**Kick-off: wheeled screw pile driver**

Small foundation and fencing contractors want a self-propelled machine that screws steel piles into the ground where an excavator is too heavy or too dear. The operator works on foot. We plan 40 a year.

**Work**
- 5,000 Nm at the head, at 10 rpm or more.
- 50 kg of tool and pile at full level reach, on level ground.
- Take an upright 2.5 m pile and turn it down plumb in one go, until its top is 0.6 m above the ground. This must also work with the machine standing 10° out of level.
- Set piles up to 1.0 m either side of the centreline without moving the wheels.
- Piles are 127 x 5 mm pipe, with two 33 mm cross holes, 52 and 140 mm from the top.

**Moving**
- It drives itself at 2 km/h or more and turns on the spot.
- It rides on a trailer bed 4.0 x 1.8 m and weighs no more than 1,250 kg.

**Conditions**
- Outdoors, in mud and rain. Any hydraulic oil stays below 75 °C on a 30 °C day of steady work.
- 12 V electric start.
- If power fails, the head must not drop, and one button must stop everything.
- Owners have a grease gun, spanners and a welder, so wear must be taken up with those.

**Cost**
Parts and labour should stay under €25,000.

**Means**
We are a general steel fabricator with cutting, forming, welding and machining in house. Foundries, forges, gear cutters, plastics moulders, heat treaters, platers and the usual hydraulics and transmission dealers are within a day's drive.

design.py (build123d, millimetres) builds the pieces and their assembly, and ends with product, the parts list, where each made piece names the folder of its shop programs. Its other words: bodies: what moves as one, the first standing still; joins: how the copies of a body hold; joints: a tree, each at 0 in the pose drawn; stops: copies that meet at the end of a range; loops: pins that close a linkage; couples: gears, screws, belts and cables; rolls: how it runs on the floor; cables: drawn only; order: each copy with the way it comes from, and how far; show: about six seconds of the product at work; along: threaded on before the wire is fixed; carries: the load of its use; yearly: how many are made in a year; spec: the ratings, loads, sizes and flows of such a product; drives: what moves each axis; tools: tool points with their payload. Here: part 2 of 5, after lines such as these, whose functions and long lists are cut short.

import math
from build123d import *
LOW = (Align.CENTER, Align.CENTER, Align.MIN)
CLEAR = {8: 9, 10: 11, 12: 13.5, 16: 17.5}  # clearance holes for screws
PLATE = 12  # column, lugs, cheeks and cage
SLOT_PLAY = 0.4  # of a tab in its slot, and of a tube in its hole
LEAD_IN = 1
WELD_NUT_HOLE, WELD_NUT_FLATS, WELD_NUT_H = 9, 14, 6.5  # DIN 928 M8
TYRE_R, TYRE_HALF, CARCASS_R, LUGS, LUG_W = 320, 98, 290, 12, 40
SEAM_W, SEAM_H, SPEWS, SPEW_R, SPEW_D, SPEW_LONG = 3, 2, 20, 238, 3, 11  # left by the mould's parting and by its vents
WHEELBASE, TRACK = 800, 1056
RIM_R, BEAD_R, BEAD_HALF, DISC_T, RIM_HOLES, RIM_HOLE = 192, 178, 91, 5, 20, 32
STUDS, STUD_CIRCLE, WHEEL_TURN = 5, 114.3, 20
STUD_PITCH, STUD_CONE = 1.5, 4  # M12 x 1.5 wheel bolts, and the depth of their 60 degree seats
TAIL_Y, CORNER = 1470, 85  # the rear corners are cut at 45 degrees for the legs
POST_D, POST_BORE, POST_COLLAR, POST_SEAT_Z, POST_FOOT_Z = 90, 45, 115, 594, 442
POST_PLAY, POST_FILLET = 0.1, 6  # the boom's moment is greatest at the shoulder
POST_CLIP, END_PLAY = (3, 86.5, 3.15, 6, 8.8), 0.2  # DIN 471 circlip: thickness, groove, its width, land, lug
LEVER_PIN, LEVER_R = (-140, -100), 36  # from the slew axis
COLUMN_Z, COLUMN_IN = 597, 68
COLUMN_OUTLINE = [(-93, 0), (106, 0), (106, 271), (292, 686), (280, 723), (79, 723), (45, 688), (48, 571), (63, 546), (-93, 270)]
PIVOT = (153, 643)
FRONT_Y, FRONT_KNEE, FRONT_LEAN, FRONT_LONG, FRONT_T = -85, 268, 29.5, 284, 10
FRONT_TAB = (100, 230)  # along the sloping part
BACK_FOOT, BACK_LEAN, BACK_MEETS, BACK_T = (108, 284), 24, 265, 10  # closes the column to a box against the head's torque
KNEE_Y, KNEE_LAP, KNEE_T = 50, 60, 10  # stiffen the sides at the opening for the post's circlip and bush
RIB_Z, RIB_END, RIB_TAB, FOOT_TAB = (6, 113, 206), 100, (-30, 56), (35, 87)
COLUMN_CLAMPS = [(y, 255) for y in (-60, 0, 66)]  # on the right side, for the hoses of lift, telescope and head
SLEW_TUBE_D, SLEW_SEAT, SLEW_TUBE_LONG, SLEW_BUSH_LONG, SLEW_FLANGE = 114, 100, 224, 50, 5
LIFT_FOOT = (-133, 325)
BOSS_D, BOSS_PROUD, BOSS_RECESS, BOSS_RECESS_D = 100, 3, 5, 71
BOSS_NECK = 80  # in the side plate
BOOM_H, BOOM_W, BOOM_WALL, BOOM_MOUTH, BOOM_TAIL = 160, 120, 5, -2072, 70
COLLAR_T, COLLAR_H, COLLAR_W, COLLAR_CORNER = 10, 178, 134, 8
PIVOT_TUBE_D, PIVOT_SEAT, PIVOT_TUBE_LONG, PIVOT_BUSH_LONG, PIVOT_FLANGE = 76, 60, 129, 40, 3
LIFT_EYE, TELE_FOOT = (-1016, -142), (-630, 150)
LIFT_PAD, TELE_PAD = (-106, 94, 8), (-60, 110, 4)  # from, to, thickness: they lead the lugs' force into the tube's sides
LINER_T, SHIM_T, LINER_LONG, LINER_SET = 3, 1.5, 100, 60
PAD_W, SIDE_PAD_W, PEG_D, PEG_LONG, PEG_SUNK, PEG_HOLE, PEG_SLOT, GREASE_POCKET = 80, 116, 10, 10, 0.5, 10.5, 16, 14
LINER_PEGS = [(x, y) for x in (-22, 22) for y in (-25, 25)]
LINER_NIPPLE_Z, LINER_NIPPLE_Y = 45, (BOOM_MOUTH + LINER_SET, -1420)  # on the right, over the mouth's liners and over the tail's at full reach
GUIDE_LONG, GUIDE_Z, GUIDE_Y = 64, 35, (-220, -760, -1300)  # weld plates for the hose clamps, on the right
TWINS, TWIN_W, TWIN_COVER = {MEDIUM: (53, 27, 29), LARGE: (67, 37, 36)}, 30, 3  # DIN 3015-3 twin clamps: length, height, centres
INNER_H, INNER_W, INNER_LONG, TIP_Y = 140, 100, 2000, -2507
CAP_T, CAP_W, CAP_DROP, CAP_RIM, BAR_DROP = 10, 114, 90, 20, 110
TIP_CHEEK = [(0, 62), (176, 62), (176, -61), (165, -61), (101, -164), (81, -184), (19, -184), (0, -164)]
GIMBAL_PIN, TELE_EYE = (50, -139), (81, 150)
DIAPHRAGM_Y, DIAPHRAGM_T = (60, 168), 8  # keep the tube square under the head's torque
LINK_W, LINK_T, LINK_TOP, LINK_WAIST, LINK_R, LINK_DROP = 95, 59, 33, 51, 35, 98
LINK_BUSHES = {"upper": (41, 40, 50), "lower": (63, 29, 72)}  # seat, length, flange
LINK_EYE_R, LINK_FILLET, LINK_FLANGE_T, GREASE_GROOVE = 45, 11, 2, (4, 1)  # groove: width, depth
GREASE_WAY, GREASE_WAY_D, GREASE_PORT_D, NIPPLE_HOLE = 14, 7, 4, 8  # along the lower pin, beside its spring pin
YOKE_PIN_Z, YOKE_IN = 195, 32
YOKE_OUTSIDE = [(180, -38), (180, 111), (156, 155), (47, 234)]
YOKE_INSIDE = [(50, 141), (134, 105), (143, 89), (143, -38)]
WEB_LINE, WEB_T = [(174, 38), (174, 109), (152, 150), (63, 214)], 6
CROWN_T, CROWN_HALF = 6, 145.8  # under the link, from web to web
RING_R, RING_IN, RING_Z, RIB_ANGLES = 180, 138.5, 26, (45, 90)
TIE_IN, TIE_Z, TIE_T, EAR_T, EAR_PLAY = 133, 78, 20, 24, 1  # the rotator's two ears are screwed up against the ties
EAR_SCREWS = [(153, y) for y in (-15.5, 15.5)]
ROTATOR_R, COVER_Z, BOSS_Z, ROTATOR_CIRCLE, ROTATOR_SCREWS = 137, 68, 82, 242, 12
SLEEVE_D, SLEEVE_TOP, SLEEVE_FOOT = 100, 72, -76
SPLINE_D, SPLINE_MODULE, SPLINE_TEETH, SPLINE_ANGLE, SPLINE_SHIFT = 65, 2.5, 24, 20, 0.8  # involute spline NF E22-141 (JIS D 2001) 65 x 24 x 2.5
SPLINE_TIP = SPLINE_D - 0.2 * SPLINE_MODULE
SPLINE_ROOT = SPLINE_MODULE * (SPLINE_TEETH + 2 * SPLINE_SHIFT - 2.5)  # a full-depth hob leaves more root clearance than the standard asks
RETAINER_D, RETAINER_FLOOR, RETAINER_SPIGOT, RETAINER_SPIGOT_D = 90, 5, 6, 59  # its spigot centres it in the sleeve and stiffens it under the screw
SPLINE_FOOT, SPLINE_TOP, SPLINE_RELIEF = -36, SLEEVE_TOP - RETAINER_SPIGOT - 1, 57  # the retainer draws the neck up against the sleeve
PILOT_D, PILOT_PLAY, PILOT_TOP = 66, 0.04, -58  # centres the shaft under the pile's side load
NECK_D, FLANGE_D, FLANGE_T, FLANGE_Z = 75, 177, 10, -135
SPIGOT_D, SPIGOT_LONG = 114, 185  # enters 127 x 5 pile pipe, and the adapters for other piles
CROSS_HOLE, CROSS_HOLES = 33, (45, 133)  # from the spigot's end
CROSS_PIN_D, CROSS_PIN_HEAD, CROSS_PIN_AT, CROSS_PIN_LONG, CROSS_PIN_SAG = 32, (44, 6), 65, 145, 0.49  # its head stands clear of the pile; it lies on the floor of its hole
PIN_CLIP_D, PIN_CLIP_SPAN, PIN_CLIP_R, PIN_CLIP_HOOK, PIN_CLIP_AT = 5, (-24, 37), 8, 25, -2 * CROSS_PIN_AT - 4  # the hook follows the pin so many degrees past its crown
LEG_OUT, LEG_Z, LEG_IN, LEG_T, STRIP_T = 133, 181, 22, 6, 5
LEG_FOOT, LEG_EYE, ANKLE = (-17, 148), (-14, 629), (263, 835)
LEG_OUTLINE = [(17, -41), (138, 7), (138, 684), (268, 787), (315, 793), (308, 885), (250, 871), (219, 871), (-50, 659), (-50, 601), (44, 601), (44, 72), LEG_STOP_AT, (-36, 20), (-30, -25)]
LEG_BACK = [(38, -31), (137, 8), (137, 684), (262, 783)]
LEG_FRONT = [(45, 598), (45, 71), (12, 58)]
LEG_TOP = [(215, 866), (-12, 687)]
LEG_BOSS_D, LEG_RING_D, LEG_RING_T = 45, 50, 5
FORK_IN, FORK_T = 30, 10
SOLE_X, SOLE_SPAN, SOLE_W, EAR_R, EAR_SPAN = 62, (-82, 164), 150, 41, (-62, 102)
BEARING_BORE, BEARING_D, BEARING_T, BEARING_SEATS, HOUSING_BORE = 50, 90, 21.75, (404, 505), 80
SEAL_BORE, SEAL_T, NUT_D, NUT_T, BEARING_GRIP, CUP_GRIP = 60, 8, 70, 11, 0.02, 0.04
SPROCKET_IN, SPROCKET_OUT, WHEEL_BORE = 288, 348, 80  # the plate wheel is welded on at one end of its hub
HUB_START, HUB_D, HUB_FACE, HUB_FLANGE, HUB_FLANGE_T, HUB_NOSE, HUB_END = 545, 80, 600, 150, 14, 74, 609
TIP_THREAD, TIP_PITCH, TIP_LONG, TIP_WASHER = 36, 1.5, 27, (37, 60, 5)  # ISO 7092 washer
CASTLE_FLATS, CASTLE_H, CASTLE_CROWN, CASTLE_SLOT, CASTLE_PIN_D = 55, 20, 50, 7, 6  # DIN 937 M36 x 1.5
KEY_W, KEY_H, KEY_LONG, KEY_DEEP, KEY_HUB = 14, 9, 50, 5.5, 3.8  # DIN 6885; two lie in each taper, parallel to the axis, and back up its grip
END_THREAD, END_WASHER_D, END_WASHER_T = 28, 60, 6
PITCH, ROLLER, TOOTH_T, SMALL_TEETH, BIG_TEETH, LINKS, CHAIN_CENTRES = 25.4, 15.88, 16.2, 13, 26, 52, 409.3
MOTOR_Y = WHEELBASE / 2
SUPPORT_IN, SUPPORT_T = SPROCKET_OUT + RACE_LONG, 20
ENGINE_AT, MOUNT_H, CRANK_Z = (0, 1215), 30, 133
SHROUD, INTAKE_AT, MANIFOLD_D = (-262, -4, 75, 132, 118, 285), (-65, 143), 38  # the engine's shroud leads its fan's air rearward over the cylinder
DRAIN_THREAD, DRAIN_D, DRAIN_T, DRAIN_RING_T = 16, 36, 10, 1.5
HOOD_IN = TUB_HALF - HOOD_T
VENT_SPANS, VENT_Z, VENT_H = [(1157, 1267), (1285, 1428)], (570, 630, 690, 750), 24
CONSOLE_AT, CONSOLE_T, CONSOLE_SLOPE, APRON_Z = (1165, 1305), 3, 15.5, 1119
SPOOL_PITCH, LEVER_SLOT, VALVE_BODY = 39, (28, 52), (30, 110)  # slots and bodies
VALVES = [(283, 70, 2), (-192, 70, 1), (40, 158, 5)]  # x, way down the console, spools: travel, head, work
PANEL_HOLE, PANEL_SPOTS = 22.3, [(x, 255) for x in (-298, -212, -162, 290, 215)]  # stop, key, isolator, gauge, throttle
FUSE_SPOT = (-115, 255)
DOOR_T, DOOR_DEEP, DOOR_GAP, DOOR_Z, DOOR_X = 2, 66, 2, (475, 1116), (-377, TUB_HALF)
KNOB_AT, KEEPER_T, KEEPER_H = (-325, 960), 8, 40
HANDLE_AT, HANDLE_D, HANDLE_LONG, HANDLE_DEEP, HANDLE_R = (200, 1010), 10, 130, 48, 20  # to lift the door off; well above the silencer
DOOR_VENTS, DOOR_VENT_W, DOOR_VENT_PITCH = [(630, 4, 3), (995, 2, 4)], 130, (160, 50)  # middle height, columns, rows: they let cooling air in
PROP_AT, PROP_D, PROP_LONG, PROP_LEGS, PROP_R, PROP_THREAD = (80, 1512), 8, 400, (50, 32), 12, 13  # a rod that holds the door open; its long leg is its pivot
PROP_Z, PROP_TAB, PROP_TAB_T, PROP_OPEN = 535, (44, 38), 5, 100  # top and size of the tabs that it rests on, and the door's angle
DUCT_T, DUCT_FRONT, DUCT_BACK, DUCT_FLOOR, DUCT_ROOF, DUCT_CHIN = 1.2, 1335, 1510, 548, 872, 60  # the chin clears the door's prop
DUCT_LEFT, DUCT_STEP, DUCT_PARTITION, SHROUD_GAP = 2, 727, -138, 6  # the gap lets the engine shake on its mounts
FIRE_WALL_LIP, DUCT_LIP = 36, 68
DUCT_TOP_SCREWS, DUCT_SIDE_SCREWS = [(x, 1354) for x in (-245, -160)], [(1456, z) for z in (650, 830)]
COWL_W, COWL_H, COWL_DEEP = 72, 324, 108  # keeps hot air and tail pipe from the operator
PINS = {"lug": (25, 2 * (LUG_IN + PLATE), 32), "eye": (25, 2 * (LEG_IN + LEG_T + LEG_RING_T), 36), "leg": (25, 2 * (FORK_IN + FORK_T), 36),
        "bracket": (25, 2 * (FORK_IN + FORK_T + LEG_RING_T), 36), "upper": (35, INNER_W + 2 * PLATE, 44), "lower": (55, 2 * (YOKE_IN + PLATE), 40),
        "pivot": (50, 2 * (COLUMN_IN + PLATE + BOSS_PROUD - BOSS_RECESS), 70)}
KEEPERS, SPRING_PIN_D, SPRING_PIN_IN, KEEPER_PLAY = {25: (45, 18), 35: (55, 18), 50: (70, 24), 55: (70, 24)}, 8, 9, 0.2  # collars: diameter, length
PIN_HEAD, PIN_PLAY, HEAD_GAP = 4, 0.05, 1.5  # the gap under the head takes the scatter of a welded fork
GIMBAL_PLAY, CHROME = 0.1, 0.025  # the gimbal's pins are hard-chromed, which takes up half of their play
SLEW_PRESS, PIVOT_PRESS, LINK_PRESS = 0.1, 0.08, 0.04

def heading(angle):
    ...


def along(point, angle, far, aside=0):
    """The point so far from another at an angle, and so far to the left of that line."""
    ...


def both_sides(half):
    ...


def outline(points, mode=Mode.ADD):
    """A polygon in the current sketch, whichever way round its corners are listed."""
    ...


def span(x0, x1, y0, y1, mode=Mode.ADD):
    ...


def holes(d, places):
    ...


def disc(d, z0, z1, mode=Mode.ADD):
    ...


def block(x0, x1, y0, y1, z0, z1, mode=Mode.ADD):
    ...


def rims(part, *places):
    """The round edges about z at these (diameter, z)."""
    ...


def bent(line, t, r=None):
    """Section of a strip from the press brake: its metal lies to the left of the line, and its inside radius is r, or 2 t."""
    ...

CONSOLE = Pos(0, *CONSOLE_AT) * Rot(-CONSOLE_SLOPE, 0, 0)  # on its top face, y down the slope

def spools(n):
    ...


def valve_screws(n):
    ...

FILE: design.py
def make_console():
    knee = CONSOLE_AT[1] - (TAIL_Y - CONSOLE_AT[0]) * math.tan(math.radians(CONSOLE_SLOPE))
    with BuildPart() as console:
        with BuildSketch(Plane.YZ):
            add(bent([(TAIL_Y, APRON_Z), (TAIL_Y, knee), CONSOLE_AT], CONSOLE_T))
        extrude(amount=HOOD_IN, both=True)
        with BuildSketch(Plane(CONSOLE)):
            for x, s, n in VALVES:
                with Locations((x, s)):
                    with Locations(*[(p, 0) for p in spools(n)]):
                        RectangleRounded(*LEVER_SLOT, 6)
                    with Locations(*valve_screws(n)):
                        Circle(CLEAR[8] / 2)
            with Locations(*PANEL_SPOTS):
                Circle(PANEL_HOLE / 2)
            with Locations(FUSE_SPOT):
                Circle(CLEAR[8] / 2)
        extrude(amount=-CONSOLE_T, mode=Mode.SUBTRACT)
    return console.part


DOOR_BACK = TAIL_Y + DOOR_GAP + DOOR_DEEP


def make_door():
    (x0, x1), (z0, z1), relief = DOOR_X, DOOR_Z, 3 * DOOR_T + 1
    with BuildPart() as door:  # x across, y up, its flanges along +z
        with BuildSketch(Plane.XZ.offset(-z0 - relief)):
            add(bent([(x0, DOOR_DEEP), (x0, 0), (x1, 0), (x1, DOOR_DEEP)], DOOR_T))
        extrude(amount=z0 - z1 + 2 * relief)
        with BuildSketch(Plane.YZ.offset(x0 + relief)):
            add(bent([(z0, DOOR_DEEP), (z0, 0), (z1, 0), (z1, DOOR_DEEP)], DOOR_T))
        extrude(amount=x1 - x0 - 2 * relief)
        with BuildSketch():
            with Locations(KNOB_AT):
                Circle(CLEAR[10] / 2)
            for z, columns, rows in DOOR_VENTS:
                with Locations((0, z)), GridLocations(*DOOR_VENT_PITCH, columns, rows):
                    RectangleRounded(DOOR_VENT_W, VENT_H, 4)
        extrude(amount=DOOR_T, mode=Mode.SUBTRACT)
    return door.part


def bow(d, long, legs, r):
    """A rod bent to a U: its back lies along x, and its legs go down from the ends."""
    with BuildPart() as rod:
        with BuildLine(Plane.XZ) as path:
            FilletPolyline((0, -legs[0]), (0, 0), (long, 0), (long, -legs[1]), radius=r)
        with BuildSketch(Plane.XY.offset(-legs[0])):
            Circle(d / 2)
        sweep(path=path.line)
    return rod.part


def make_door_handle():
    return bow(HANDLE_D, HANDLE_LONG, (HANDLE_DEEP, HANDLE_DEEP), HANDLE_R)


def make_door_prop():
    return bow(PROP_D, PROP_LONG, PROP_LEGS, PROP_R)


def make_prop_tab():
    (wide, deep), skin = PROP_TAB, DOOR_BACK - DOOR_T - PROP_AT[1]
    with BuildPart() as tab:
        with BuildSketch():
            span(-wide / 2, wide / 2, skin - deep, skin)
            SlotOverall(2 * PROP_R + 2, PROP_D + 2, mode=Mode.SUBTRACT)
        extrude(amount=PROP_TAB_T)
    return tab.part


def make_exhaust_cowl():
    with BuildPart() as cowl:
        with BuildSketch(Plane.YZ):
            add(bent([(x * COWL_DEEP / 2, z * COWL_H / 2) for x, z in ((-1, -1), (1, -1), (1, 1), (-1, 1))], DOOR_T))
        extrude(amount=-COWL_W)
    return cowl.part


DUCT_SECTION = [(DUCT_FRONT, DUCT_FLOOR), (DUCT_BACK - DUCT_CHIN, DUCT_FLOOR), (DUCT_BACK, DUCT_FLOOR + DUCT_CHIN), (DUCT_BACK, DUCT_ROOF), (DUCT_FRONT, DUCT_ROOF)]
SHROUD_EDGE = ENGINE_AT[0] + SHROUD[0] - SHROUD_GAP


def make_fire_wall():
    """Between silencer and petrol tank. It is open below, so that the hood can be lowered over the engine."""
    y, top = DUCT_FRONT - 2 * DUCT_T, DUCT_ROOF - DUCT_T
    with BuildPart() as wall:
        with BuildSketch(Plane.YZ.offset(-HOOD_IN)):
            add(bent([(y + FIRE_WALL_LIP, top), (y, top), (y, DUCT_FLOOR)], DUCT_T))
        extrude(amount=HOOD_IN + DUCT_PARTITION)
        block(SHROUD_EDGE, 0, y, DUCT_FRONT, DUCT_FLOOR, DUCT_STEP, Mode.SUBTRACT)
        with Locations(*DUCT_TOP_SCREWS):
            disc(WELD_NUT_HOLE, top - DUCT_T, top, Mode.SUBTRACT)
    return wall.part


def make_air_duct():
    relief = 3 * DUCT_T + 2
    right, low, high = relief - HOOD_IN, DUCT_FLOOR + DUCT_CHIN + relief, DUCT_ROOF - relief
    with BuildPart() as duct:
        with BuildSketch(Plane.YZ.offset(DUCT_LEFT)):
            add(bent(DUCT_SECTION, DUCT_T))
        extrude(amount=SLOT_PLAY - DUCT_LEFT - HOOD_IN)
        with BuildSketch(Plane.YZ.offset(-HOOD_IN)):  # notched for the lip's bend
            outline([*[along(DUCT_SECTION[2], 225, relief, s * relief) for s in (-1, 1)], (DUCT_BACK + relief, DUCT_ROOF), (DUCT_BACK - relief, DUCT_ROOF), (DUCT_BACK - relief, high)])
        extrude(amount=relief, mode=Mode.SUBTRACT)
        with BuildSketch(Plane.XY.offset(low)):  # the lip that lies on the hood's side
            add(bent([(right, DUCT_BACK), (-HOOD_IN, DUCT_BACK), (-HOOD_IN, DUCT_BACK - DUCT_LIP)], DUCT_T))
        extrude(amount=high - low)
        block(DUCT_PARTITION, DUCT_LEFT, DUCT_FRONT, DUCT_BACK, DUCT_STEP, DUCT_ROOF, Mode.SUBTRACT)  # the air cleaner stays outside
        block(SHROUD_EDGE, DUCT_LEFT, DUCT_FRONT, DUCT_FRONT + 10, DUCT_FLOOR, DUCT_STEP, Mode.SUBTRACT)  # clears the fan's cowl
        with Locations(*DUCT_TOP_SCREWS):
            disc(CLEAR[8], high, DUCT_ROOF, Mode.SUBTRACT)
        with Locations(*[Plane((-HOOD_IN, y, z), z_dir=(1, 0, 0)) for y, z in DUCT_SIDE_SCREWS]):
            disc(WELD_NUT_HOLE, 0, DUCT_T, Mode.SUBTRACT)
    return duct.part


def make_duct_end():
    (x, y), half = (ENGINE_AT[0] + INTAKE_AT[0], ENGINE_AT[1] + INTAKE_AT[1]), MANIFOLD_D / 2 + SHROUD_GAP
    with BuildPart() as end:
        with BuildSketch(Plane.XZ.offset(-DUCT_FRONT)):
            add(bent([(DUCT_PARTITION, DUCT_ROOF), (DUCT_PARTITION, DUCT_STEP), (DUCT_LEFT, DUCT_STEP), (DUCT_LEFT, DUCT_FLOOR)], DUCT_T))
        extrude(amount=DUCT_FRONT - DUCT_BACK)
        with BuildSketch(Plane.YZ):
            outline(DUCT_SECTION)
        extrude(amount=HOOD_IN, both=True, mode=Mode.INTERSECT)
        with BuildSketch(Plane.XY.offset(DUCT_STEP)):  # round the intake manifold
            with Locations((x, DUCT_FRONT)):
                SlotCenterToCenter(2 * (y - DUCT_FRONT), 2 * half, rotation=90)
        extrude(amount=DUCT_T, mode=Mode.SUBTRACT)
    return end.part


def make_door_keeper():
    face = DOOR_BACK - DOOR_T
    with BuildPart() as keeper:
        with BuildSketch():
            add(bent([(KNOB_AT[0] + 16, face), (-HOOD_IN, face), (-HOOD_IN, TAIL_Y - 40)], KEEPER_T, 10))
        extrude(amount=KEEPER_H / 2, both=True)
        with Locations(Location((KNOB_AT[0], face, 0), (90, 0, 0))):
            Cylinder(4, 2 * KEEPER_T, mode=Mode.SUBTRACT)
    return keeper.part


# ---- Column

FRONT_BEND, FRONT_UP = (FRONT_Y, FRONT_KNEE), 90 - FRONT_LEAN


def column_side(clamps):
    gap = SLOT_PLAY / 2
    with BuildPart() as side:
        with BuildSketch():
            outline(COLUMN_OUTLINE)
            for z, (a, b) in zip(RIB_Z, (FOOT_TAB, RIB_TAB, RIB_TAB)):
                span(a - gap, b + gap, z - gap, z + PLATE + gap, Mode.SUBTRACT)
            a, b = FRONT_TAB[0] - gap, FRONT_TAB[1] + gap
            outline([along(FRONT_BEND, FRONT_UP, s, n) for s, n in ((a, gap), (a, -FRONT_T - gap), (b, -FRONT_T - gap), (b, gap))], Mode.SUBTRACT)
            holes(BOSS_NECK + SLOT_PLAY, [PIVOT])
            if clamps:
                holes(8, COLUMN_CLAMPS)
        extrude(amount=PLATE)
    return side.part


def make_column_left_side():
    return column_side(False)


def make_column_right_side():
    return column_side(True)


def make_column_front():
    with BuildPart() as front:
        with BuildSketch(Plane.YZ):
            add(bent([along(FRONT_BEND, FRONT_UP, FRONT_LONG), FRONT_BEND, (FRONT_Y, 4)], FRONT_T))
        extrude(amount=COLUMN_IN, both=True)
        with BuildSketch(Plane.YZ):
            outline([along(FRONT_BEND, FRONT_UP, s, n) for s, n in zip(sorted(2 * FRONT_TAB), (0, -FRONT_T, -FRONT_T, 0))])
        extrude(amount=COLUMN_IN + PLATE, both=True)
    return front.part


def make_column_back():
    end = along(FRONT_BEND, FRONT_UP, BACK_MEETS, -FRONT_T)
    corner = BACK_FOOT[0] + (end[1] - BACK_FOOT[1]) * math.tan(math.radians(BACK_LEAN)), end[1]
    with BuildPart() as back:
        with BuildSketch(Plane.YZ):
            add(bent([BACK_FOOT, corner, end], BACK_T))
        extrude(amount=COLUMN_IN, both=True)
    return back.part


def make_knee_plate():
    low, (foot, top) = RIB_Z[-1] + PLATE, (along(BACK_FOOT, 90 - BACK_LEAN, s, BACK_T) for s in (0, KNEE_LAP))
    with BuildPart() as plate:
        with BuildSketch():
            outline([(KNEE_Y, low), (foot[0], low), foot, top, (KNEE_Y, top[1])])
        extrude(amount=KNEE_T)
    return plate.part


def column_rib(tab):
    with BuildPart() as rib:
        with BuildSketch():
            span(-COLUMN_IN, COLUMN_IN, FRONT_Y + FRONT_T, RIB_END)
            span(-COLUMN_IN - PLATE, COLUMN_IN + PLATE, *tab)
            holes(SLEW_TUBE_D + SLOT_PLAY, [(0, 0)])
        extrude(amount=PLATE)
    return rib.part


def make_column_foot():
    return column_rib(FOOT_TAB)


def make_column_rib():
    return column_rib(RIB_TAB)


def make_lift_ear():
    x, y = LIFT_FOOT
    with BuildPart() as ear:
        with BuildSketch():
            outline([(FRONT_Y, 216), FRONT_BEND, along(FRONT_BEND, FRONT_UP, 107), (x - 12, y + 36), (x - 35, y + 13), (x - 35, y - 22)])
            holes(PINS["lug"][0], [LIFT_FOOT])
        extrude(amount=PLATE)
    return ear.part


def make_slew_lever():
    root = -COLUMN_IN - PLATE
    with BuildPart() as lever:
        with BuildSketch():
            outline([(root, COLUMN_OUTLINE[0][0]), (root, 90), along(LEVER_PIN, 153, LEVER_R), along(LEVER_PIN, 307, LEVER_R)])
            with Locations(LEVER_PIN):
                Circle(LEVER_R)
            holes(PINS["eye"][0], [LEVER_PIN])
        extrude(amount=PLATE)
    return lever.part


def bush_tube(d, seat, long, nipple=None):
    """Takes a flanged bush at each end; the nipple fills the room between them with grease."""
    with BuildPart() as tube:
        disc(d, 0, long)
        disc(seat, 0, long, Mode.SUBTRACT)
        chamfer(rims(tube, (d, 0), (d, long), (seat, 0), (seat, long)), LEAD_IN)
        if nipple:
            with Locations(Location((0, 0, nipple), (0, 90, 0))):
                Cylinder(4, d, align=LOW, mode=Mode.SUBTRACT)
    return tube.part


SLEW_NIPPLE = 160  # between the two upper ribs


def make_slew_tube():
    return bush_tube(SLEW_TUBE_D, SLEW_SEAT, SLEW_TUBE_LONG, SLEW_NIPPLE)


def flanged_bush(bore, seat, long, flange, flange_d, press, lead_in=LEAD_IN, mouth=None):
    """Its bore closes to size as it is pressed in."""
    with BuildPart() as bush:
        disc(seat + press, flange - long, 0)
        disc(flange_d, 0, flange)
        disc(bore + press, flange - long, flange, Mode.SUBTRACT)
        chamfer(rims(bush, (seat, flange - long), (bore, flange - long)), lead_in)
        chamfer(rims(bush, (bore, flange)), mouth or lead_in)
    return bush.part


def make_slew_bush():
    return flanged_bush(POST_D, SLEW_SEAT, SLEW_BUSH_LONG, SLEW_FLANGE, SLEW_TUBE_D - 2, SLEW_PRESS)


def make_thrust_bush():
    """The lower one: its mouth clears the post's fillet."""
    return flanged_bush(POST_D, SLEW_SEAT, SLEW_BUSH_LONG, SLEW_FLANGE, SLEW_TUBE_D - 2, SLEW_PRESS, mouth=POST_FILLET)


def make_pivot_boss():
    top = PLATE + BOSS_PROUD
    with BuildPart() as boss:
        disc(BOSS_NECK, 0, PLATE)
        disc(BOSS_D, PLATE, top)
        disc(PINS["pivot"][0], 0, top, Mode.SUBTRACT)
        disc(BOSS_RECESS_D, top - BOSS_RECESS, top, Mode.SUBTRACT)
        chamfer(rims(boss, (BOSS_NECK, 0), (PINS["pivot"][0], 0), (PINS["pivot"][0], top - BOSS_RECESS)), LEAD_IN)
    return boss.part


# ---- Booms

def box_section(w, h):
    RectangleRounded(w, h, 2 * BOOM_WALL)
    RectangleRounded(w - 2 * BOOM_WALL, h - 2 * BOOM_WALL, BOOM_WALL, mode=Mode.SUBTRACT)


LINER_NIPPLES = [(-BOOM_W / 2, y, s * LINER_NIPPLE_Z) for y in LINER_NIPPLE_Y for s in (1, -1)]
MOUTH_WALLS, TAIL_WALLS = (0, 270, 180), (0, 180, 90, 270)  # the outer tube's left wall is plain


def on_walls(y, wide, high, angles):
    """On the outside of a tube's walls, z outward; a wall is named by its angle from the top, counted toward the left."""
    return [Pos(0, y, 0) * Rot(0, a, 0) * Pos(0, 0, (wide if a % 180 else high) / 2) for a in angles]


MOUTH_SEATS, TAIL_SEATS = on_walls(BOOM_MOUTH + LINER_SET, BOOM_W, BOOM_H, MOUTH_WALLS), on_walls(INNER_LONG - LINER_SET, INNER_W, INNER_H, TAIL_WALLS)


def make_outer_tube():
    with BuildPart() as tube:
        with BuildSketch(Plane.XZ.offset(-BOOM_TAIL)):
            box_section(BOOM_W, BOOM_H)
        extrude(amount=BOOM_TAIL - BOOM_MOUTH)
        Cylinder((PIVOT_TUBE_D + SLOT_PLAY) / 2, BOOM_W, rotation=(0, 90, 0), mode=Mode.SUBTRACT)
        with Locations(*MOUTH_SEATS), Locations(*LINER_PEGS):
            disc(PEG_D, -BOOM_WALL, 0, Mode.SUBTRACT)
        with Locations(*[Plane(p, z_dir=(1, 0, 0)) for p in LINER_NIPPLES]):
            disc(8, 0, BOOM_WALL, Mode.SUBTRACT)
    return tube.part


def make_inner_tube():
    with BuildPart() as tube:
        with BuildSketch(Plane.XZ):
            box_section(INNER_W, INNER_H)
        extrude(amount=-INNER_LONG)
        with Locations(*TAIL_SEATS), Locations(*LINER_PEGS):
            disc(PEG_D, -BOOM_WALL, 0, Mode.SUBTRACT)
    return tube.part


def make_collar():
    with BuildPart() as collar:
        with BuildSketch() as frame:
            Rectangle(COLLAR_W, COLLAR_H)
            chamfer(frame.vertices(), COLLAR_CORNER)
            RectangleRounded(BOOM_W - 2 * BOOM_WALL, BOOM_H - 2 * BOOM_WALL, BOOM_WALL, mode=Mode.SUBTRACT)
        extrude(amount=COLLAR_T)
    return collar.part


def make_pivot_tube():
    return bush_tube(PIVOT_TUBE_D, PIVOT_SEAT, PIVOT_TUBE_LONG, PIVOT_TUBE_LONG / 2)


def make_pivot_bush():
    return flanged_bush(PINS["pivot"][0], PIVOT_SEAT, PIVOT_BUSH_LONG, PIVOT_FLANGE, PIVOT_TUBE_D - 2, PIVOT_PRESS)


def lug(points):
    """About its pin."""
    with BuildPart() as plate:
        with BuildSketch():
            outline(points)
            holes(PINS["lug"][0], [(0, 0)])
        extrude(amount=PLATE)
    return plate.part


def lug_pad(front, rear, t):
    with BuildPart() as pad:
        with BuildSketch():
            with Locations((0, (front + rear) / 2)):
                RectangleRounded(BOOM_W - 4 * BOOM_WALL, rear - front, 10)
        extrude(amount=t)
    return pad.part


def make_lift_pad():
    return lug_pad(*LIFT_PAD)


def make_telescope_pad():
    return lug_pad(*TELE_PAD)


def make_lift_lug():
    root = -LIFT_EYE[1] - BOOM_H / 2 - LIFT_PAD[2]
    return lug([(-60, root), (-60, -24), (-41, -46), (25, -46), (48, -22), (48, root)])


def make_telescope_lug():
    root = BOOM_H / 2 + TELE_PAD[2] - TELE_FOOT[1]
    return lug([(-32, root), (82, root), (82, -26), (21, 36), (-32, 36)])


def make_tip_lug():
    root = INNER_H / 2 - TELE_EYE[1]
    return lug([(-78, root), (32, root), (32, 32), (-19, 32), (-78, -28)])


def make_hose_guide():
    with BuildPart() as guide:
        with BuildSketch():
            RectangleRounded(GUIDE_LONG, TWIN_W, 4)
            holes(8, [(0, 0)])
        extrude(amount=PLATE)
    return guide.part


def corner_strip(t, behind, r):
    """Lines the mouth's floor and left wall, so far off them; its slots let it follow its shim sideways."""
    x, z = BOOM_W / 2 - BOOM_WALL - behind, BOOM_WALL + behind - BOOM_H / 2
    with BuildPart() as strip:
        with BuildSketch(Plane.XZ):
            add(bent([(-PAD_W / 2, z), (x, z), (x, SIDE_PAD_W / 2)], t, r))
        extrude(amount=LINER_LONG / 2, both=True)
        with BuildSketch(Plane.XY.offset(z)):
            with Locations(*LINER_PEGS):
                SlotOverall(PEG_SLOT, PEG_HOLE)
        extrude(amount=t, mode=Mode.SUBTRACT)
    return strip.part


def make_liner():
    return corner_strip(LINER_T, SHIM_T, BOOM_WALL)


def make_liner_shim():
    return corner_strip(SHIM_T, 0, BOOM_WALL - 1)


def flat_pad(wide, t):
    with BuildPart() as pad:
        with BuildSketch():
            RectangleRounded(wide, LINER_LONG, 4)
            holes(PEG_HOLE, LINER_PEGS)
            if wide == SIDE_PAD_W:
                holes(GREASE_POCKET, [(s * LINER_NIPPLE_Z, 0) for s in (1, -1)])
        extrude(amount=t)
    return pad.part


def make_wear_pad():
    return flat_pad(PAD_W, LINER_T)


def make_pad_shim():
    return flat_pad(PAD_W, SHIM_T)


def make_side_pad():
    return flat_pad(SIDE_PAD_W, LINER_T)


def make_side_shim():
    return flat_pad(SIDE_PAD_W, SHIM_T)

def make_diaphragm():
    with BuildPart() as plate:
        with BuildSketch():
            RectangleRounded(INNER_W - 2 * BOOM_WALL - SLOT_PLAY, INNER_H - 2 * BOOM_WALL - SLOT_PLAY, 2 * BOOM_WALL)
            holes(20, [(0, 0)])  # the boom breathes as it slides
        extrude(amount=DIAPHRAGM_T)
    return plate.part


def make_tip_cap():
    with BuildPart() as cap:
        with BuildSketch():
            with Locations((0, (INNER_H / 2 - CAP_DROP) / 2)):
                RectangleRounded(CAP_W, INNER_H / 2 + CAP_DROP, 4)
                RectangleRounded(CAP_W - 2 * CAP_RIM, INNER_H / 2 + CAP_DROP - 2 * CAP_RIM, 4, mode=Mode.SUBTRACT)
        extrude(amount=CAP_T)
    return cap.part


def make_tip_bar():
    with BuildPart() as bar:
        with BuildSketch():
            span(-INNER_W / 2, INNER_W / 2, -BAR_DROP, -INNER_H / 2)
        extrude(amount=PLATE)
    return bar.part


def make_tip_cheek():
    with BuildPart() as cheek:
        with BuildSketch():
            outline(TIP_CHEEK)
            holes(PINS["upper"][0], [GIMBAL_PIN])
        extrude(amount=PLATE)
    return cheek.part


# ---- Gimbal and head

def make_gimbal_link():
    upper, lower = LINK_BUSHES["upper"][0], LINK_BUSHES["lower"][0]
    with BuildPart() as link:  # the upper pin along x, the lower one along z
        with BuildSketch() as plan:
            span(-LINK_W / 2, LINK_W / 2, -LINK_WAIST, LINK_TOP)
            span(-LINK_R, LINK_R, -LINK_DROP, 0)
            with Locations((0, -LINK_DROP)):
                Circle(LINK_EYE_R)
            fillet([v for v in plan.vertices() if abs(abs(v.X) - LINK_R) < 0.1], LINK_FILLET)
        extrude(amount=LINK_T / 2, both=True)
        Cylinder(upper / 2, LINK_W, rotation=(0, 90, 0), mode=Mode.SUBTRACT)
        with Locations((0, -LINK_DROP)):
            Cylinder(lower / 2, LINK_T, mode=Mode.SUBTRACT)
        chamfer([e for e in link.edges().filter_by(GeomType.CIRCLE) if round(2 * e.radius, 1) in (upper, lower)], LEAD_IN)
        disc(NIPPLE_HOLE, -LINK_T / 2, 0, Mode.SUBTRACT)  # for the upper pin's grease nipple, at the rear
    return link.part


def gimbal_bush(kind):
    """Hardened steel. It is pressed in with its two grease grooves at top and bottom, where the head's torque does not bear."""
    d, (seat, long, flange), (wide, deep) = PINS[kind][0], LINK_BUSHES[kind], GREASE_GROOVE
    with BuildPart() as bush:
        add(flanged_bush(d, seat, long, LINK_FLANGE_T, flange, LINK_PRESS, LEAD_IN / 2))
        Box(d + 2 * deep, wide, 2 * long, mode=Mode.SUBTRACT)
    return bush.part


def make_upper_gimbal_bush():
    return gimbal_bush("upper")


def make_lower_gimbal_bush():
    return gimbal_bush("lower")


def yoke(hole):
    with BuildPart() as plate:
        with BuildSketch():
            outline(both_sides(YOKE_OUTSIDE) + both_sides(YOKE_INSIDE[::-1])[::-1])
            holes(hole, [(0, YOKE_PIN_Z)])
        extrude(amount=PLATE)
    return plate.part


def make_yoke():
    return yoke(PINS["lower"][2])


def make_rear_yoke():
    return yoke(PINS["lower"][0])


def make_yoke_web():
    with BuildPart() as web:
        with BuildSketch():
            add(bent(WEB_LINE, WEB_T))
        extrude(amount=YOKE_IN, both=True)
    return web.part


def make_crown_plate():
    with BuildPart() as crown:
        with BuildSketch():
            Rectangle(2 * CROWN_HALF, 2 * YOKE_IN)
            holes(24, [(0, 0)])  # drain
        extrude(amount=CROWN_T)
    return crown.part


def make_yoke_tie():
    with BuildPart() as tie:
        with BuildSketch():
            span(TIE_IN, WEB_LINE[0][0] - WEB_T, -YOKE_IN, YOKE_IN)
            holes(16, EAR_SCREWS)
        extrude(amount=TIE_T)
    return tie.part


ROTATOR_ANGLES = [(k + 0.5) * 360 / ROTATOR_SCREWS for k in range(ROTATOR_SCREWS)]
ROTATOR_HOLES = [along((0, 0), a, ROTATOR_CIRCLE / 2) for a in ROTATOR_ANGLES]


def make_half_ring():
    chord = YOKE_IN + PLATE
    with BuildPart() as ring:
        with BuildSketch():
            Circle(RING_R)
            Circle(RING_IN, mode=Mode.SUBTRACT)
            span(-2 * RING_R, 2 * RING_R, -2 * RING_R, chord, Mode.SUBTRACT)
        extrude(amount=PLATE)
    return ring.part


def make_cage_rib():
    with BuildPart() as rib:
        with BuildSketch():
            span(ROTATOR_R + 3, RING_R - 1, -RING_Z, RING_Z)
        extrude(amount=PLATE)
    return rib.part


def spline_section(tip_d, root_d, play=0.0):
    """Involute spline between two diameters; with play, the hole for it."""
    pitch_r, tip, root, angle = SPLINE_MODULE * SPLINE_TEETH / 2, tip_d / 2, root_d / 2, math.radians(SPLINE_ANGLE)
    thick = SPLINE_MODULE * (math.pi / 2 + 2 * SPLINE_SHIFT * math.tan(angle)) + play

    def involute(r):
        a = math.acos(pitch_r * math.cos(angle) / r)
        return math.tan(a) - a

    def half(r):
        return math.degrees(thick / 2 / pitch_r + involute(pitch_r) - involute(r))

    edges = []
    for k in range(SPLINE_TEETH):
        a, step = k * 360 / SPLINE_TEETH, 360 / SPLINE_TEETH
        up, down = ([heading(a + s * half(r)) * r for r in (root, (root + tip) / 2, tip)] for s in (-1, 1))
        edges += [Edge.make_three_point_arc(*up), Edge.make_three_point_arc(up[2], heading(a) * tip, down[2]), Edge.make_three_point_arc(*down[::-1]),
                  Edge.make_three_point_arc(down[0], heading(a + step / 2) * root, heading(a + step - half(root)) * root)]
    return Face(Wire(edges))


SPIGOT_END = FLANGE_Z - SPIGOT_LONG


def make_head_shaft():
    with BuildPart() as shaft:
        disc(SPIGOT_D, SPIGOT_END, FLANGE_Z)
        disc(NECK_D, FLANGE_Z, SLEEVE_FOOT)
        disc(PILOT_D - PILOT_PLAY, SLEEVE_FOOT, PILOT_TOP)
        disc(SPLINE_RELIEF, PILOT_TOP, SPLINE_FOOT)  # the hob runs out here
        chamfer(rims(shaft, (SPIGOT_D, SPIGOT_END), (NECK_D, SLEEVE_FOOT)), LEAD_IN)
        with BuildSketch(Plane.XY.offset(SPLINE_FOOT)):
            add(spline_section(SPLINE_TIP, SPLINE_ROOT))
        extrude(amount=SPLINE_TOP - SPLINE_FOOT)
        disc(12, SPLINE_TOP - END_THREAD, SPLINE_TOP, Mode.SUBTRACT)
        with Locations(*[Location((0, 0, SPIGOT_END + z), (0, 90, 0)) for z in CROSS_HOLES]):
            Cylinder(CROSS_HOLE / 2, SPIGOT_D + 2, mode=Mode.SUBTRACT)
    return shaft.part


def make_pile_flange():
    with BuildPart() as flange:
        disc(FLANGE_D, 0, FLANGE_T)
        disc(NECK_D + SLOT_PLAY, 0, FLANGE_T, Mode.SUBTRACT)
    return flange.part


def make_cross_pin():
    """Holds the pile on the spigot; its head stands on z = 0."""
    head, high = CROSS_PIN_HEAD
    with BuildPart() as part:
        disc(head, 0, high)
        disc(CROSS_PIN_D, -CROSS_PIN_LONG, 0)
        chamfer(rims(part, (head, high), (CROSS_PIN_D, -CROSS_PIN_LONG)), LEAD_IN)
        cross_hole(PIN_CLIP_AT, CROSS_PIN_D, PIN_CLIP_D)
    return part.part


def make_pin_clip():
    """About the pin's axis: one leg goes through the pin, the other springs over it and hooks behind it."""
    (tip, back), r, end = PIN_CLIP_SPAN, (CROSS_PIN_D + PIN_CLIP_D) / 2 + 0.2, 90 + PIN_CLIP_HOOK
    flare = heading(end) * (r + PIN_CLIP_R)
    path = Wire([Edge.make_line(Vector(tip, 0), Vector(back, 0)), Edge.make_three_point_arc(Vector(back, 0), Vector(back + r / 2, r / 2), Vector(back, r)),
                 Edge.make_line(Vector(back, r), Vector(0, r)), Edge.make_three_point_arc(*[heading(a) * r for a in (90, (90 + end) / 2, end)]),
                 Edge.make_three_point_arc(*[flare + heading(end + a) * PIN_CLIP_R for a in (180, 135, 90)])])
    with BuildPart() as clip:
        with BuildSketch(Plane.YZ.offset(tip)):
            Circle(PIN_CLIP_D / 2)
        sweep(path=path)
    return clip.part


def make_retainer():
    with BuildPart() as retainer:
        disc(RETAINER_D, 0, PLATE)
        disc(RETAINER_SPIGOT_D, -RETAINER_SPIGOT, 0)
        chamfer(rims(retainer, (RETAINER_D, PLATE), (RETAINER_SPIGOT_D, -RETAINER_SPIGOT)), LEAD_IN)
        disc(CLEAR[12], -RETAINER_SPIGOT, PLATE, Mode.SUBTRACT)
        disc(20, RETAINER_FLOOR, PLATE, Mode.SUBTRACT)
    return retainer.part


# ---- Legs

def make_leg_side():
    with BuildPart() as side:
        with BuildSketch() as plate:
            outline(LEG_OUTLINE)  # the two noses beyond the ankle stop the foot
            fillet(plate.vertices().group_by(Axis.X)[0], 32)
            holes(LEG_BOSS_D + SLOT_PLAY, [(0, 0), ANKLE])
            holes(PINS["eye"][0], [LEG_EYE])
        extrude(amount=LEG_T)
    return side.part


def leg_strip(line):
    with BuildPart() as strip:
        with BuildSketch():
            add(bent(line, STRIP_T))
        extrude(amount=LEG_IN, both=True)
    return strip.part


def make_leg_back():
    return leg_strip(LEG_BACK)


def make_leg_front():
    return leg_strip(LEG_FRONT)


def make_leg_top():
    return leg_strip(LEG_TOP)


LEG_SEAT = 28  # for the composite bushes


def make_leg_boss():
    return bush_tube(LEG_BOSS_D, LEG_SEAT, 2 * (LEG_IN + LEG_T))


def make_eye_ring():
    with BuildPart() as ring:
        disc(LEG_RING_D, 0, LEG_RING_T)
        disc(PINS["eye"][0], 0, LEG_RING_T, Mode.SUBTRACT)
    return ring.part


def make_foot_ear():
    with BuildPart() as ear:
        with BuildSketch():
            outline([(SOLE_X, EAR_SPAN[0]), (SOLE_X, EAR_SPAN[1]), along((0, 0), 128.6, EAR_R), along((0, 0), 252.9, EAR_R)])
            Circle(EAR_R)
            holes(PINS["leg"][0], [(0, 0)])
        extrude(amount=FORK_T)
    return ear.part


def make_sole():
    with BuildPart() as sole:
        with BuildSketch():
            RectangleRounded(SOLE_SPAN[1] - SOLE_SPAN[0], SOLE_W, 10)
        extrude(amount=PLATE)
    return sole.part


# ---- Pins: the head stands on z = 0, and the tail ends flush with its collar

def cross_hole(z, long, d=SPRING_PIN_D):
    with Locations((0, 0, z)):
        Cylinder(d / 2, long + 2, rotation=(0, 90, 0), mode=Mode.SUBTRACT)


def pin(kind, play=PIN_PLAY):
    d, grip, head = PINS[kind]
    end = -HEAD_GAP - grip - KEEPERS[d][1]
    with BuildPart() as part:
        disc(head, 0, PIN_HEAD)
        disc(d - play, end, 0)
        chamfer(rims(part, (head, PIN_HEAD), (d, end)), LEAD_IN)
        cross_hole(end + SPRING_PIN_IN, d)
    return part.part


def pin_collar(d):
    """Welded on with its pin in place."""
    outside, long = KEEPERS[d]
    with BuildPart() as collar:
        add(bush_tube(outside, d + KEEPER_PLAY, long))
        cross_hole(long - SPRING_PIN_IN, outside)
    return collar.part


def make_pin_collar():
    return pin_collar(25)


def make_gimbal_collar():
    return pin_collar(35)


def make_yoke_collar():
    return pin_collar(55)


def make_pivot_collar():
    return pin_collar(50)


def make_lug_pin():
    return pin("lug")


def make_eye_pin():
    return pin("eye")


def make_leg_pin():
    return pin("leg")


def make_bracket_pin():
    return pin("bracket")


def make_upper_gimbal_pin():
    return pin("upper", GIMBAL_PLAY)


LOWER_PIN_STEP, LOWER_PIN_MIDDLE = -HEAD_GAP - PLATE - 0.5, -HEAD_GAP - PINS["lower"][1] / 2
LOWER_PIN_END = -HEAD_GAP - PINS["lower"][1] - KEEPERS[55][1]


def make_lower_gimbal_pin():
    d, _, nose = PINS["lower"]
    with BuildPart() as part:
        disc(nose - GIMBAL_PLAY, LOWER_PIN_STEP, PIN_HEAD)
        disc(d - GIMBAL_PLAY, LOWER_PIN_END, LOWER_PIN_STEP)
        chamfer(rims(part, (nose, PIN_HEAD), (d, LOWER_PIN_END)), LEAD_IN)
        chamfer(rims(part, (d, LOWER_PIN_STEP)), LEAD_IN / 2)
        cross_hole(LOWER_PIN_END + SPRING_PIN_IN, d)
        with Locations((0, -GREASE_WAY)):  # from a nipple in its tail to the room between the bushes
            disc(NIPPLE_HOLE, LOWER_PIN_END, LOWER_PIN_END + NIPPLE_HOLE, Mode.SUBTRACT)
            disc(GREASE_WAY_D, LOWER_PIN_END, LOWER_PIN_MIDDLE + GREASE_PORT_D, Mode.SUBTRACT)
            with Locations((0, 0, LOWER_PIN_MIDDLE + GREASE_PORT_D)):
                Cone(GREASE_WAY_D / 2, 0, 0.3 * GREASE_WAY_D, align=LOW, mode=Mode.SUBTRACT)
        with Locations(Plane((0, 0, LOWER_PIN_MIDDLE), z_dir=(0, -1, 0))):
            disc(GREASE_PORT_D, GREASE_WAY, d, Mode.SUBTRACT)
    return part.part


def make_pivot_pin():
    return pin("pivot")


# ---- Bought: fasteners and small parts

HEXAGONS = {8: (13, 5.3), 10: (16, 6.4), 12: (18, 7.5)}  # across flats, head


def hex_prism(flats, z0, z1):
    with BuildPart() as prism:
        with BuildSketch(Plane.XY.offset(z0)):
            RegularPolygon(flats / 2, 6, major_radius=False)
        extrude(amount=z1 - z0)
    return prism.part


def hex_bolt(d, long):
    flats, head = HEXAGONS[d]
    with BuildPart() as bolt:
        add(hex_prism(flats, 0, head))
        disc(d, -long, 0)
        chamfer(rims(bolt, (d, -long)), 0.6)
    return bolt.part


STUD_SEAT = CLEAR[12] / 2 + STUD_CONE * math.tan(math.radians(30))


def make_wheel_bolt():
    with BuildPart() as bolt:
        add(hex_prism(19, 0, 8))
        with Locations((0, 0, -STUD_CONE)):
            Cone(CLEAR[12] / 2, STUD_SEAT, STUD_CONE, align=LOW)
        disc(12, -DISC_T - HUB_FLANGE_T, -STUD_CONE)
        chamfer(rims(bolt, (12, -DISC_T - HUB_FLANGE_T)), 0.6)
    return bolt.part


def make_housing_bolt():
    with BuildPart() as bolt:
        with BuildSketch(Plane.XZ):
            with BuildLine():
                Polyline((0, 6.5), (0, -50), (5.4, -50), (6, -49.4), (6, 0), (15, 0), (15, 1))
                RadiusArc((15, 1), (0, 6.5), -24)
            make_face()
        revolve(axis=Axis.Z)
        block(-6.2, 6.2, -6.2, 6.2, -8, 0)  # its square neck slides in the slot
    return bolt.part


def make_drain_plug():
    with BuildPart() as plug:
        disc(21, 0, 3)
        disc(DRAIN_THREAD - 2.4, -2.25, 0)
        disc(DRAIN_THREAD, -12, -2.25)
        chamfer(rims(plug, (DRAIN_THREAD, -12)), 1)
        add(hex_prism(8, -4.5, 3), mode=Mode.SUBTRACT)
    return plug.part


def cap_screw(d, long):
    with BuildPart() as screw:
        disc({8: 13, 12: 18, 16: 24}[d], 0, d)
        disc(d, -long, 0)
        chamfer(rims(screw, (d, -long)), 0.6)
        add(hex_prism(d - 2, 0.45 * d, d), mode=Mode.SUBTRACT)
    return screw.part


def button_screw(d, long):
    head, high = 1.75 * d, 0.55 * d
    with BuildPart() as screw:
        with BuildSketch(Plane.XZ):
            with BuildLine():
                Polyline((0.35 * d, high), (0, high), (0, -long), (d / 2 - 0.6, -long), (d / 2, 0.6 - long), (d / 2, 0), (head / 2, 0), (head / 2, 0.08 * d))
                RadiusArc((head / 2, 0.08 * d), (0.35 * d, high), -d)
            make_face()
        revolve(axis=Axis.Z)
        add(hex_prism(d / 2 + 1, 0.2 * d, high), mode=Mode.SUBTRACT)
    return screw.part


def make_set_screw():
    with BuildPart() as screw:
        disc(PEG_D, -PEG_LONG, 0)
        chamfer(rims(screw, (PEG_D, -PEG_LONG)), 0.6)
        add(hex_prism(5, -4, 0), mode=Mode.SUBTRACT)
    return screw.part


def make_weld_nut():
    with BuildPart() as nut:
        Box(WELD_NUT_FLATS, WELD_NUT_FLATS, WELD_NUT_H, align=LOW)
        disc(8, 0, WELD_NUT_H, Mode.SUBTRACT)
    return nut.part


def make_castle_nut():
    with BuildPart() as nut:
        add(hex_prism(CASTLE_FLATS, 0, CASTLE_H - CASTLE_SLOT))
        disc(CASTLE_CROWN, 0, CASTLE_H)
        disc(TIP_THREAD, 0, CASTLE_H, Mode.SUBTRACT)
        with PolarLocations(0, 6):
            block(0, CASTLE_CROWN, -CASTLE_SLOT / 2, CASTLE_SLOT / 2, CASTLE_H - CASTLE_SLOT, CASTLE_H, Mode.SUBTRACT)
    return nut.part


def lock_nut(d):
    flats, high, top = {8: (13, 6.8, 9.2), 10: (16, 8.4, 11.4), 12: (18, 10.8, 14.4)}[d]
    with BuildPart() as nut:
        add(hex_prism(flats, 0, high))
        disc(flats - 1, high, top)
        disc(d, 0, top, Mode.SUBTRACT)
    return nut.part


JACK_NUT_T = 6


def make_jack_nut():
    with BuildPart() as nut:
        add(hex_prism(18, 0, JACK_NUT_T))
        disc(12, 0, JACK_NUT_T, Mode.SUBTRACT)
    return nut.part


def spring_pin(long, d=SPRING_PIN_D):
    with BuildPart() as roll:
        disc(d, -long / 2, long / 2)
        chamfer(roll.edges().filter_by(GeomType.CIRCLE), 0.5)
        disc(0.625 * d, -long / 2, long / 2, Mode.SUBTRACT)
        block(0, d, -0.3, 0.3, -long / 2, long / 2, Mode.SUBTRACT)
    return roll.part


def clamp_half(hose):
    """Its split face on z = 0, the hoses along y."""
    long, high, centres = TWINS[hose]
    with BuildPart() as half:
        block(-long / 2, long / 2, -TWIN_W / 2, TWIN_W / 2, 0, high / 2)
        with GridLocations(centres, 0, 2, 1):
            Cylinder(hose / 2, TWIN_W, rotation=(90, 0, 0), mode=Mode.SUBTRACT)
        disc(CLEAR[8], 0, high, Mode.SUBTRACT)
    return half.part


def clamp_cover(hose):
    with BuildPart() as cover:
        with BuildSketch():
            RectangleRounded(TWINS[hose][0] - 2, TWIN_W, 3)
            holes(CLEAR[8], [(0, 0)])
        extrude(amount=TWIN_COVER)
    return cover.part


def washer(bore, d, t):
    with BuildPart() as ring:
        disc(d, 0, t)
        disc(bore, 0, t, Mode.SUBTRACT)
    return ring.part


def make_post_circlip():
    t, groove, _, _, lug_h = POST_CLIP
    inner, gap, back = groove / 2, POST_D / 10 + 2, 0.72 * lug_h
    with BuildPart() as ring:
        with BuildSketch():
            with Locations((0, 0.2 * back)):
                Circle(inner + 0.8 * back)
            span(-gap / 2 - lug_h, gap / 2 + lug_h, -inner - 2 * lug_h, -0.6 * inner)
            Circle(inner + lug_h, mode=Mode.INTERSECT)
            Circle(inner, mode=Mode.SUBTRACT)
            span(-gap / 2, gap / 2, -POST_D, 0, Mode.SUBTRACT)
            x = (gap + lug_h) / 2
            holes(0.4 * lug_h, [(s * x, -math.sqrt((inner + lug_h / 2) ** 2 - x**2)) for s in (1, -1)])
        extrude(amount=t)
    return ring.part


def composite_bush(bore, seat, long, flange):
    wall = (seat - bore) / 2
    with BuildPart() as bush:
        disc(seat, wall - long, 0)
        disc(flange, 0, wall)
        disc(bore, wall - long, wall, Mode.SUBTRACT)
        chamfer(rims(bush, (seat, wall - long)), 0.5)
    return bush.part


def grommet(hole, panel, wall):
    """About the middle of its panel."""
    with BuildPart() as ring:
        disc(hole + 2 * wall, -panel / 2 - wall, panel / 2 + wall)
        add(washer(hole, 2 * hole, panel).moved(Pos(0, 0, -panel / 2)), mode=Mode.SUBTRACT)
        disc(hole - 2 * wall, -panel / 2 - wall, panel / 2 + wall, Mode.SUBTRACT)
    return ring.part


def make_grease_nipple():
    with BuildPart() as nipple:
        disc(8, -5.5, 0)
        add(hex_prism(9, 0, 3))
        disc(4.5, 3, 8)
        with Locations((0, 0, 7.5)):
            Sphere(3.25)
    return nipple.part


def make_key():
    with BuildPart() as key:
        Box(KEY_LONG, KEY_W, KEY_H, align=LOW)
    return key.part


# ---- Bought: wheels; bearings and chain drive

def make_tyre():
    w = TYRE_HALF
    with BuildPart() as tread:  # one lug of the outer row, its nose across the middle
        for z, back, top in ((-34, 0, TYRE_R), (47, 10, TYRE_R - 1), (w - 3, 30, TYRE_R - 10)):
            with BuildSketch(Plane.XY.offset(z)):
                outline([(x, y - back) for y, x in both_sides([(LUG_W / 2 + 5, 262), (LUG_W / 2 - 3, top)])])
        loft(ruled=True)
        block(283, 303, -40, -20, w - 9, w, Mode.SUBTRACT)  # pocket in its shoulder
    with BuildPart() as tyre:
        with BuildSketch(Plane.XZ):
            with BuildLine():
                Polyline((BEAD_R, 0), (BEAD_R, BEAD_HALF), (RIM_R + 1, BEAD_HALF), (RIM_R + 3, w - 2), (259, w - 3), (260, w + 1), (271, w + 1), (272, w - 6))  # sidewall and kerb rib
                RadiusArc((272, w - 6), (CARCASS_R - 2, 58), 45)
                Line((CARCASS_R - 2, 58), (CARCASS_R, 0))
                mirror(about=Plane.XZ)
            make_face()
        revolve(axis=Axis.Z)
        add([Rot(0, 0, (k + 0.5) * 360 / LUGS) * tread.part for k in range(LUGS)] + [Rot(0, 0, k * 360 / LUGS) * tread.part.mirror(Plane.XY) for k in range(LUGS)])
        with BuildSketch(Plane.XY.offset(-SEAM_W / 2)):  # the seam round the crown and over the lugs
            Circle(CARCASS_R + SEAM_H)
            with PolarLocations(0, 2 * LUGS):
                outline([(x, y - 4) for y, x in both_sides([(LUG_W / 2 + 5 + SEAM_H, 262), (LUG_W / 2 - 3 + SEAM_H, TYRE_R)])])
            Circle(BEAD_R, mode=Mode.SUBTRACT)
        extrude(amount=SEAM_W)
        with PolarLocations(SPEW_R, SPEWS):
            Cylinder(SPEW_D / 2, 2 * (w - 3 + SPEW_LONG))
        with BuildSketch(Plane.XZ) as air:
            span(BEAD_R - 30, CARCASS_R - 14, -78, 78)
            chamfer(air.vertices().group_by(Axis.X)[-1], 22)
        revolve(axis=Axis.Z, mode=Mode.SUBTRACT)
    return tyre.part


def make_rim():
    face, edge = HUB_FACE - TRACK / 2, TYRE_HALF - 1
    half = [(BEAD_R - 12, 45), (BEAD_R, 60), (BEAD_R, BEAD_HALF), (RIM_R, BEAD_HALF), (RIM_R, edge), (BEAD_R + 2, edge), (BEAD_R - 4, BEAD_HALF - 2), (BEAD_R - 4, 62), (BEAD_R - 16, 47)]
    with BuildPart() as rim:
        with BuildSketch(Plane.XZ):
            outline(half + [(r, -z) for r, z in half[::-1]])
            add(bent([(HUB_NOSE / 2 + 0.2, face), (78, face), (116, 97), (BEAD_R - 11, 50)], DISC_T, 12))
        revolve(axis=Axis.Z)
        with PolarLocations(STUD_CIRCLE / 2, STUDS):
            disc(CLEAR[12], face - 1, face + DISC_T, Mode.SUBTRACT)
            with Locations((0, 0, face + DISC_T - STUD_CONE)):
                Cone(CLEAR[12] / 2, STUD_SEAT, STUD_CONE, align=LOW, mode=Mode.SUBTRACT)
        with PolarLocations(140, RIM_HOLES, start_angle=-3), Locations(Location((0, 0, 79), (0, 41, 0))):
            Cylinder(RIM_HOLE / 2, 16, mode=Mode.SUBTRACT)
    return rim.part


CONE, CONE_LEAN, CONE_APEX, CONE_MID, ROLLERS = 16, 14.12, -128, 143.5, 20  # 30210: raceway and rollers from the axis, apex, apex to roller


def make_bearing_cup():
    slope, wide = math.tan(math.radians(CONE)), 17
    with BuildPart() as cup:
        disc(BEARING_D, 0, wide)
        fillet(rims(cup, (BEARING_D, 0)), 1.5)
        Cone(0.04 - CONE_APEX * slope, 0.04 + (wide - CONE_APEX) * slope, wide, align=LOW, mode=Mode.SUBTRACT)
    return cup.part


def make_bearing_cone():
    taper, long, front = math.radians(CONE - CONE_LEAN), 13.6, BEARING_T - 20
    slope, low, high = math.tan(math.radians(CONE_LEAN) - taper), BEARING_T - 17.4, BEARING_T - 3.8
    r_low, r_high = ((z - CONE_APEX) * slope + 0.3 for z in (low, high))
    with BuildPart() as cone:
        with BuildSketch(Plane.XZ):
            outline([(BEARING_BORE / 2, front), (r_low + 1, front), (r_low + 1, low), (r_low, low), (r_high, high), (r_high + 3, high), (r_high + 3, BEARING_T), (BEARING_BORE / 2, BEARING_T)])
        revolve(axis=Axis.Z)
        fillet(rims(cone, (BEARING_BORE, BEARING_T)), 1.5)
        with PolarLocations(0, ROLLERS), Locations(Pos(0, 0, CONE_APEX) * Rot(0, CONE_LEAN, 0) * Pos(0, 0, CONE_MID)):
            Cone((CONE_MID - long / 2) * math.tan(taper), (CONE_MID + long / 2) * math.tan(taper), long)
    return cone.part


def make_shaft_seal():
    r, out = SEAL_BORE / 2, BEARING_D / 2
    with BuildPart() as seal:
        with BuildSketch(Plane.XZ):
            outline([(r, 0), (out, 0), (out, SEAL_T - 0.5), (out - 0.5, SEAL_T), (out - 2, SEAL_T), (out - 2, 2), (r + 4, 2), (r + 3, SEAL_T - 1), (r, SEAL_T - 2), (r + 1.5, 2), (r, 1)])
        revolve(axis=Axis.Z)
    return seal.part


BALL_PITCH = (BEARING_BORE + BEARING_D) / 2


def make_support_inner_ring():
    with BuildPart() as ring:
        add(washer(BEARING_BORE, 62, SUPPORT_T))
        fillet(rims(ring, (BEARING_BORE, 0), (BEARING_BORE, SUPPORT_T)), 1.1)
        disc(BALL_PITCH + 12, 4, SUPPORT_T - 4)  # the row of balls
        disc(BEARING_BORE, 0, SUPPORT_T, Mode.SUBTRACT)
    return ring.part


def make_support_outer_ring():
    with BuildPart() as ring:  # with its two seals
        add(washer(62.1, BEARING_D, SUPPORT_T))
        fillet(rims(ring, (BEARING_D, 0), (BEARING_D, SUPPORT_T)), 1.1)
        disc(BALL_PITCH + 12.1, 3.95, SUPPORT_T - 3.95, Mode.SUBTRACT)
        for z in (0, SUPPORT_T - 1):
            disc(BALL_PITCH + 10, z, z + 1, Mode.SUBTRACT)
    return ring.part


def make_support_cap():
    with BuildPart() as cap:
        disc(BEARING_D, 0, SEAL_T)
        chamfer(rims(cap, (BEARING_D, SEAL_T)), 0.5)
        disc(BEARING_D - 5, 2, SEAL_T, Mode.SUBTRACT)
    return cap.part


def make_bearing_nut():
    with BuildPart() as nut:
        disc(NUT_D, 0, NUT_T)
        chamfer(rims(nut, (NUT_D, 0)), 4)
        disc(BEARING_BORE, 0, NUT_T, Mode.SUBTRACT)
        with PolarLocations(NUT_D / 2, 4):
            Box(5, 6, 3 * NUT_T, mode=Mode.SUBTRACT)
    return nut.part


def pitch_radius(teeth):
    return PITCH / 2 / math.sin(math.pi / teeth)


def sprocket_teeth(teeth):
    """ISO 606 teeth, a gap along +x."""
    p, seat, tip = pitch_radius(teeth), 0.505 * ROLLER + 0.15, pitch_radius(teeth) + 0.24 * PITCH
    t = math.radians(65 - 45 / teeth)
    end, top = Vector(p - seat * math.cos(t), seat * math.sin(t)), heading(0.8 * 180 / teeth) * tip
    floor, low, under = Vector(p - seat, 0), Vector(end.X, -end.Y), Vector(top.X, -top.Y)
    tooth = [Edge.make_line(under, low), Edge.make_three_point_arc(low, floor, end), Edge.make_line(end, top), Edge.make_line(top, under.rotate(Axis.Z, 360 / teeth))]
    return Face(Wire([e.rotate(Axis.Z, k * 360 / teeth) for k in range(teeth) for e in tooth]))


SPROCKET_LONG = SPROCKET_OUT - SPROCKET_IN


def make_axle_sprocket():
    with BuildPart() as wheel:
        with BuildSketch():
            add(sprocket_teeth(BIG_TEETH))
            holes(WHEEL_BORE, [(0, 0)])
        extrude(amount=TOOTH_T)
    return wheel.part


def make_motor_sprocket():
    with BuildPart() as wheel:
        disc(78, 0, SPROCKET_LONG)
        with BuildSketch(Plane.XY, Plane.XY.offset(SPROCKET_LONG - TOOTH_T)):
            add(sprocket_teeth(SMALL_TEETH))
        extrude(amount=TOOTH_T)
        disc(BEARING_BORE, 0, SPROCKET_LONG, Mode.SUBTRACT)
        block(0, BEARING_BORE / 2 + KEY_HUB, -KEY_W / 2, KEY_W / 2, 0, SPROCKET_LONG, Mode.SUBTRACT)
    return wheel.part


CHAIN_RISE = math.degrees(math.acos(MOTOR_Y / CHAIN_CENTRES))
CHAIN_FLARE = math.degrees(math.asin((pitch_radius(BIG_TEETH) - pitch_radius(SMALL_TEETH)) / CHAIN_CENTRES))
CHAIN_RUN = CHAIN_CENTRES * math.cos(math.radians(CHAIN_FLARE)) / PITCH  # in pitches
CHAIN_START = (CHAIN_FLARE + CHAIN_RISE) * SMALL_TEETH / 360 % 1  # puts a tooth gap on top of the motor's sprocket


def chain_pin(s):
    """Where the chain is after s pitches, clockwise from the top of the small sprocket."""
    small, big, up = pitch_radius(SMALL_TEETH), pitch_radius(BIG_TEETH), 90 + CHAIN_FLARE
    wrap, centre = BIG_TEETH * up / 180, Vector(CHAIN_CENTRES, 0)
    if s < CHAIN_RUN:
        return heading(up) * small + heading(CHAIN_FLARE) * s * PITCH
    if s < CHAIN_RUN + wrap:
        return centre + heading(up - (s - CHAIN_RUN) * 360 / BIG_TEETH) * big
    if s < 2 * CHAIN_RUN + wrap:
        return centre + heading(-up) * big - heading(-CHAIN_FLARE) * (s - CHAIN_RUN - wrap) * PITCH
    return heading(up + (LINKS - s) * 360 / SMALL_TEETH) * small


def make_chain():
    pins = [chain_pin(k + CHAIN_START) for k in range(LINKS)]
    with BuildPart() as chain:
        for first, z in ((0, 8.51), (1, 12.7)):  # inner plates, outer plates
            with BuildSketch(Plane.XY.offset(z), Plane.XY.offset(-z - 4.19)):
                for p, q in list(zip(pins, pins[1:] + pins[:1]))[first::2]:
                    SlotCenterPoint((p + q) / 2, q, 21)
            extrude(amount=4.19)
        with Locations(*pins):
            Cylinder(ROLLER / 2, 17.02)
    return chain.part
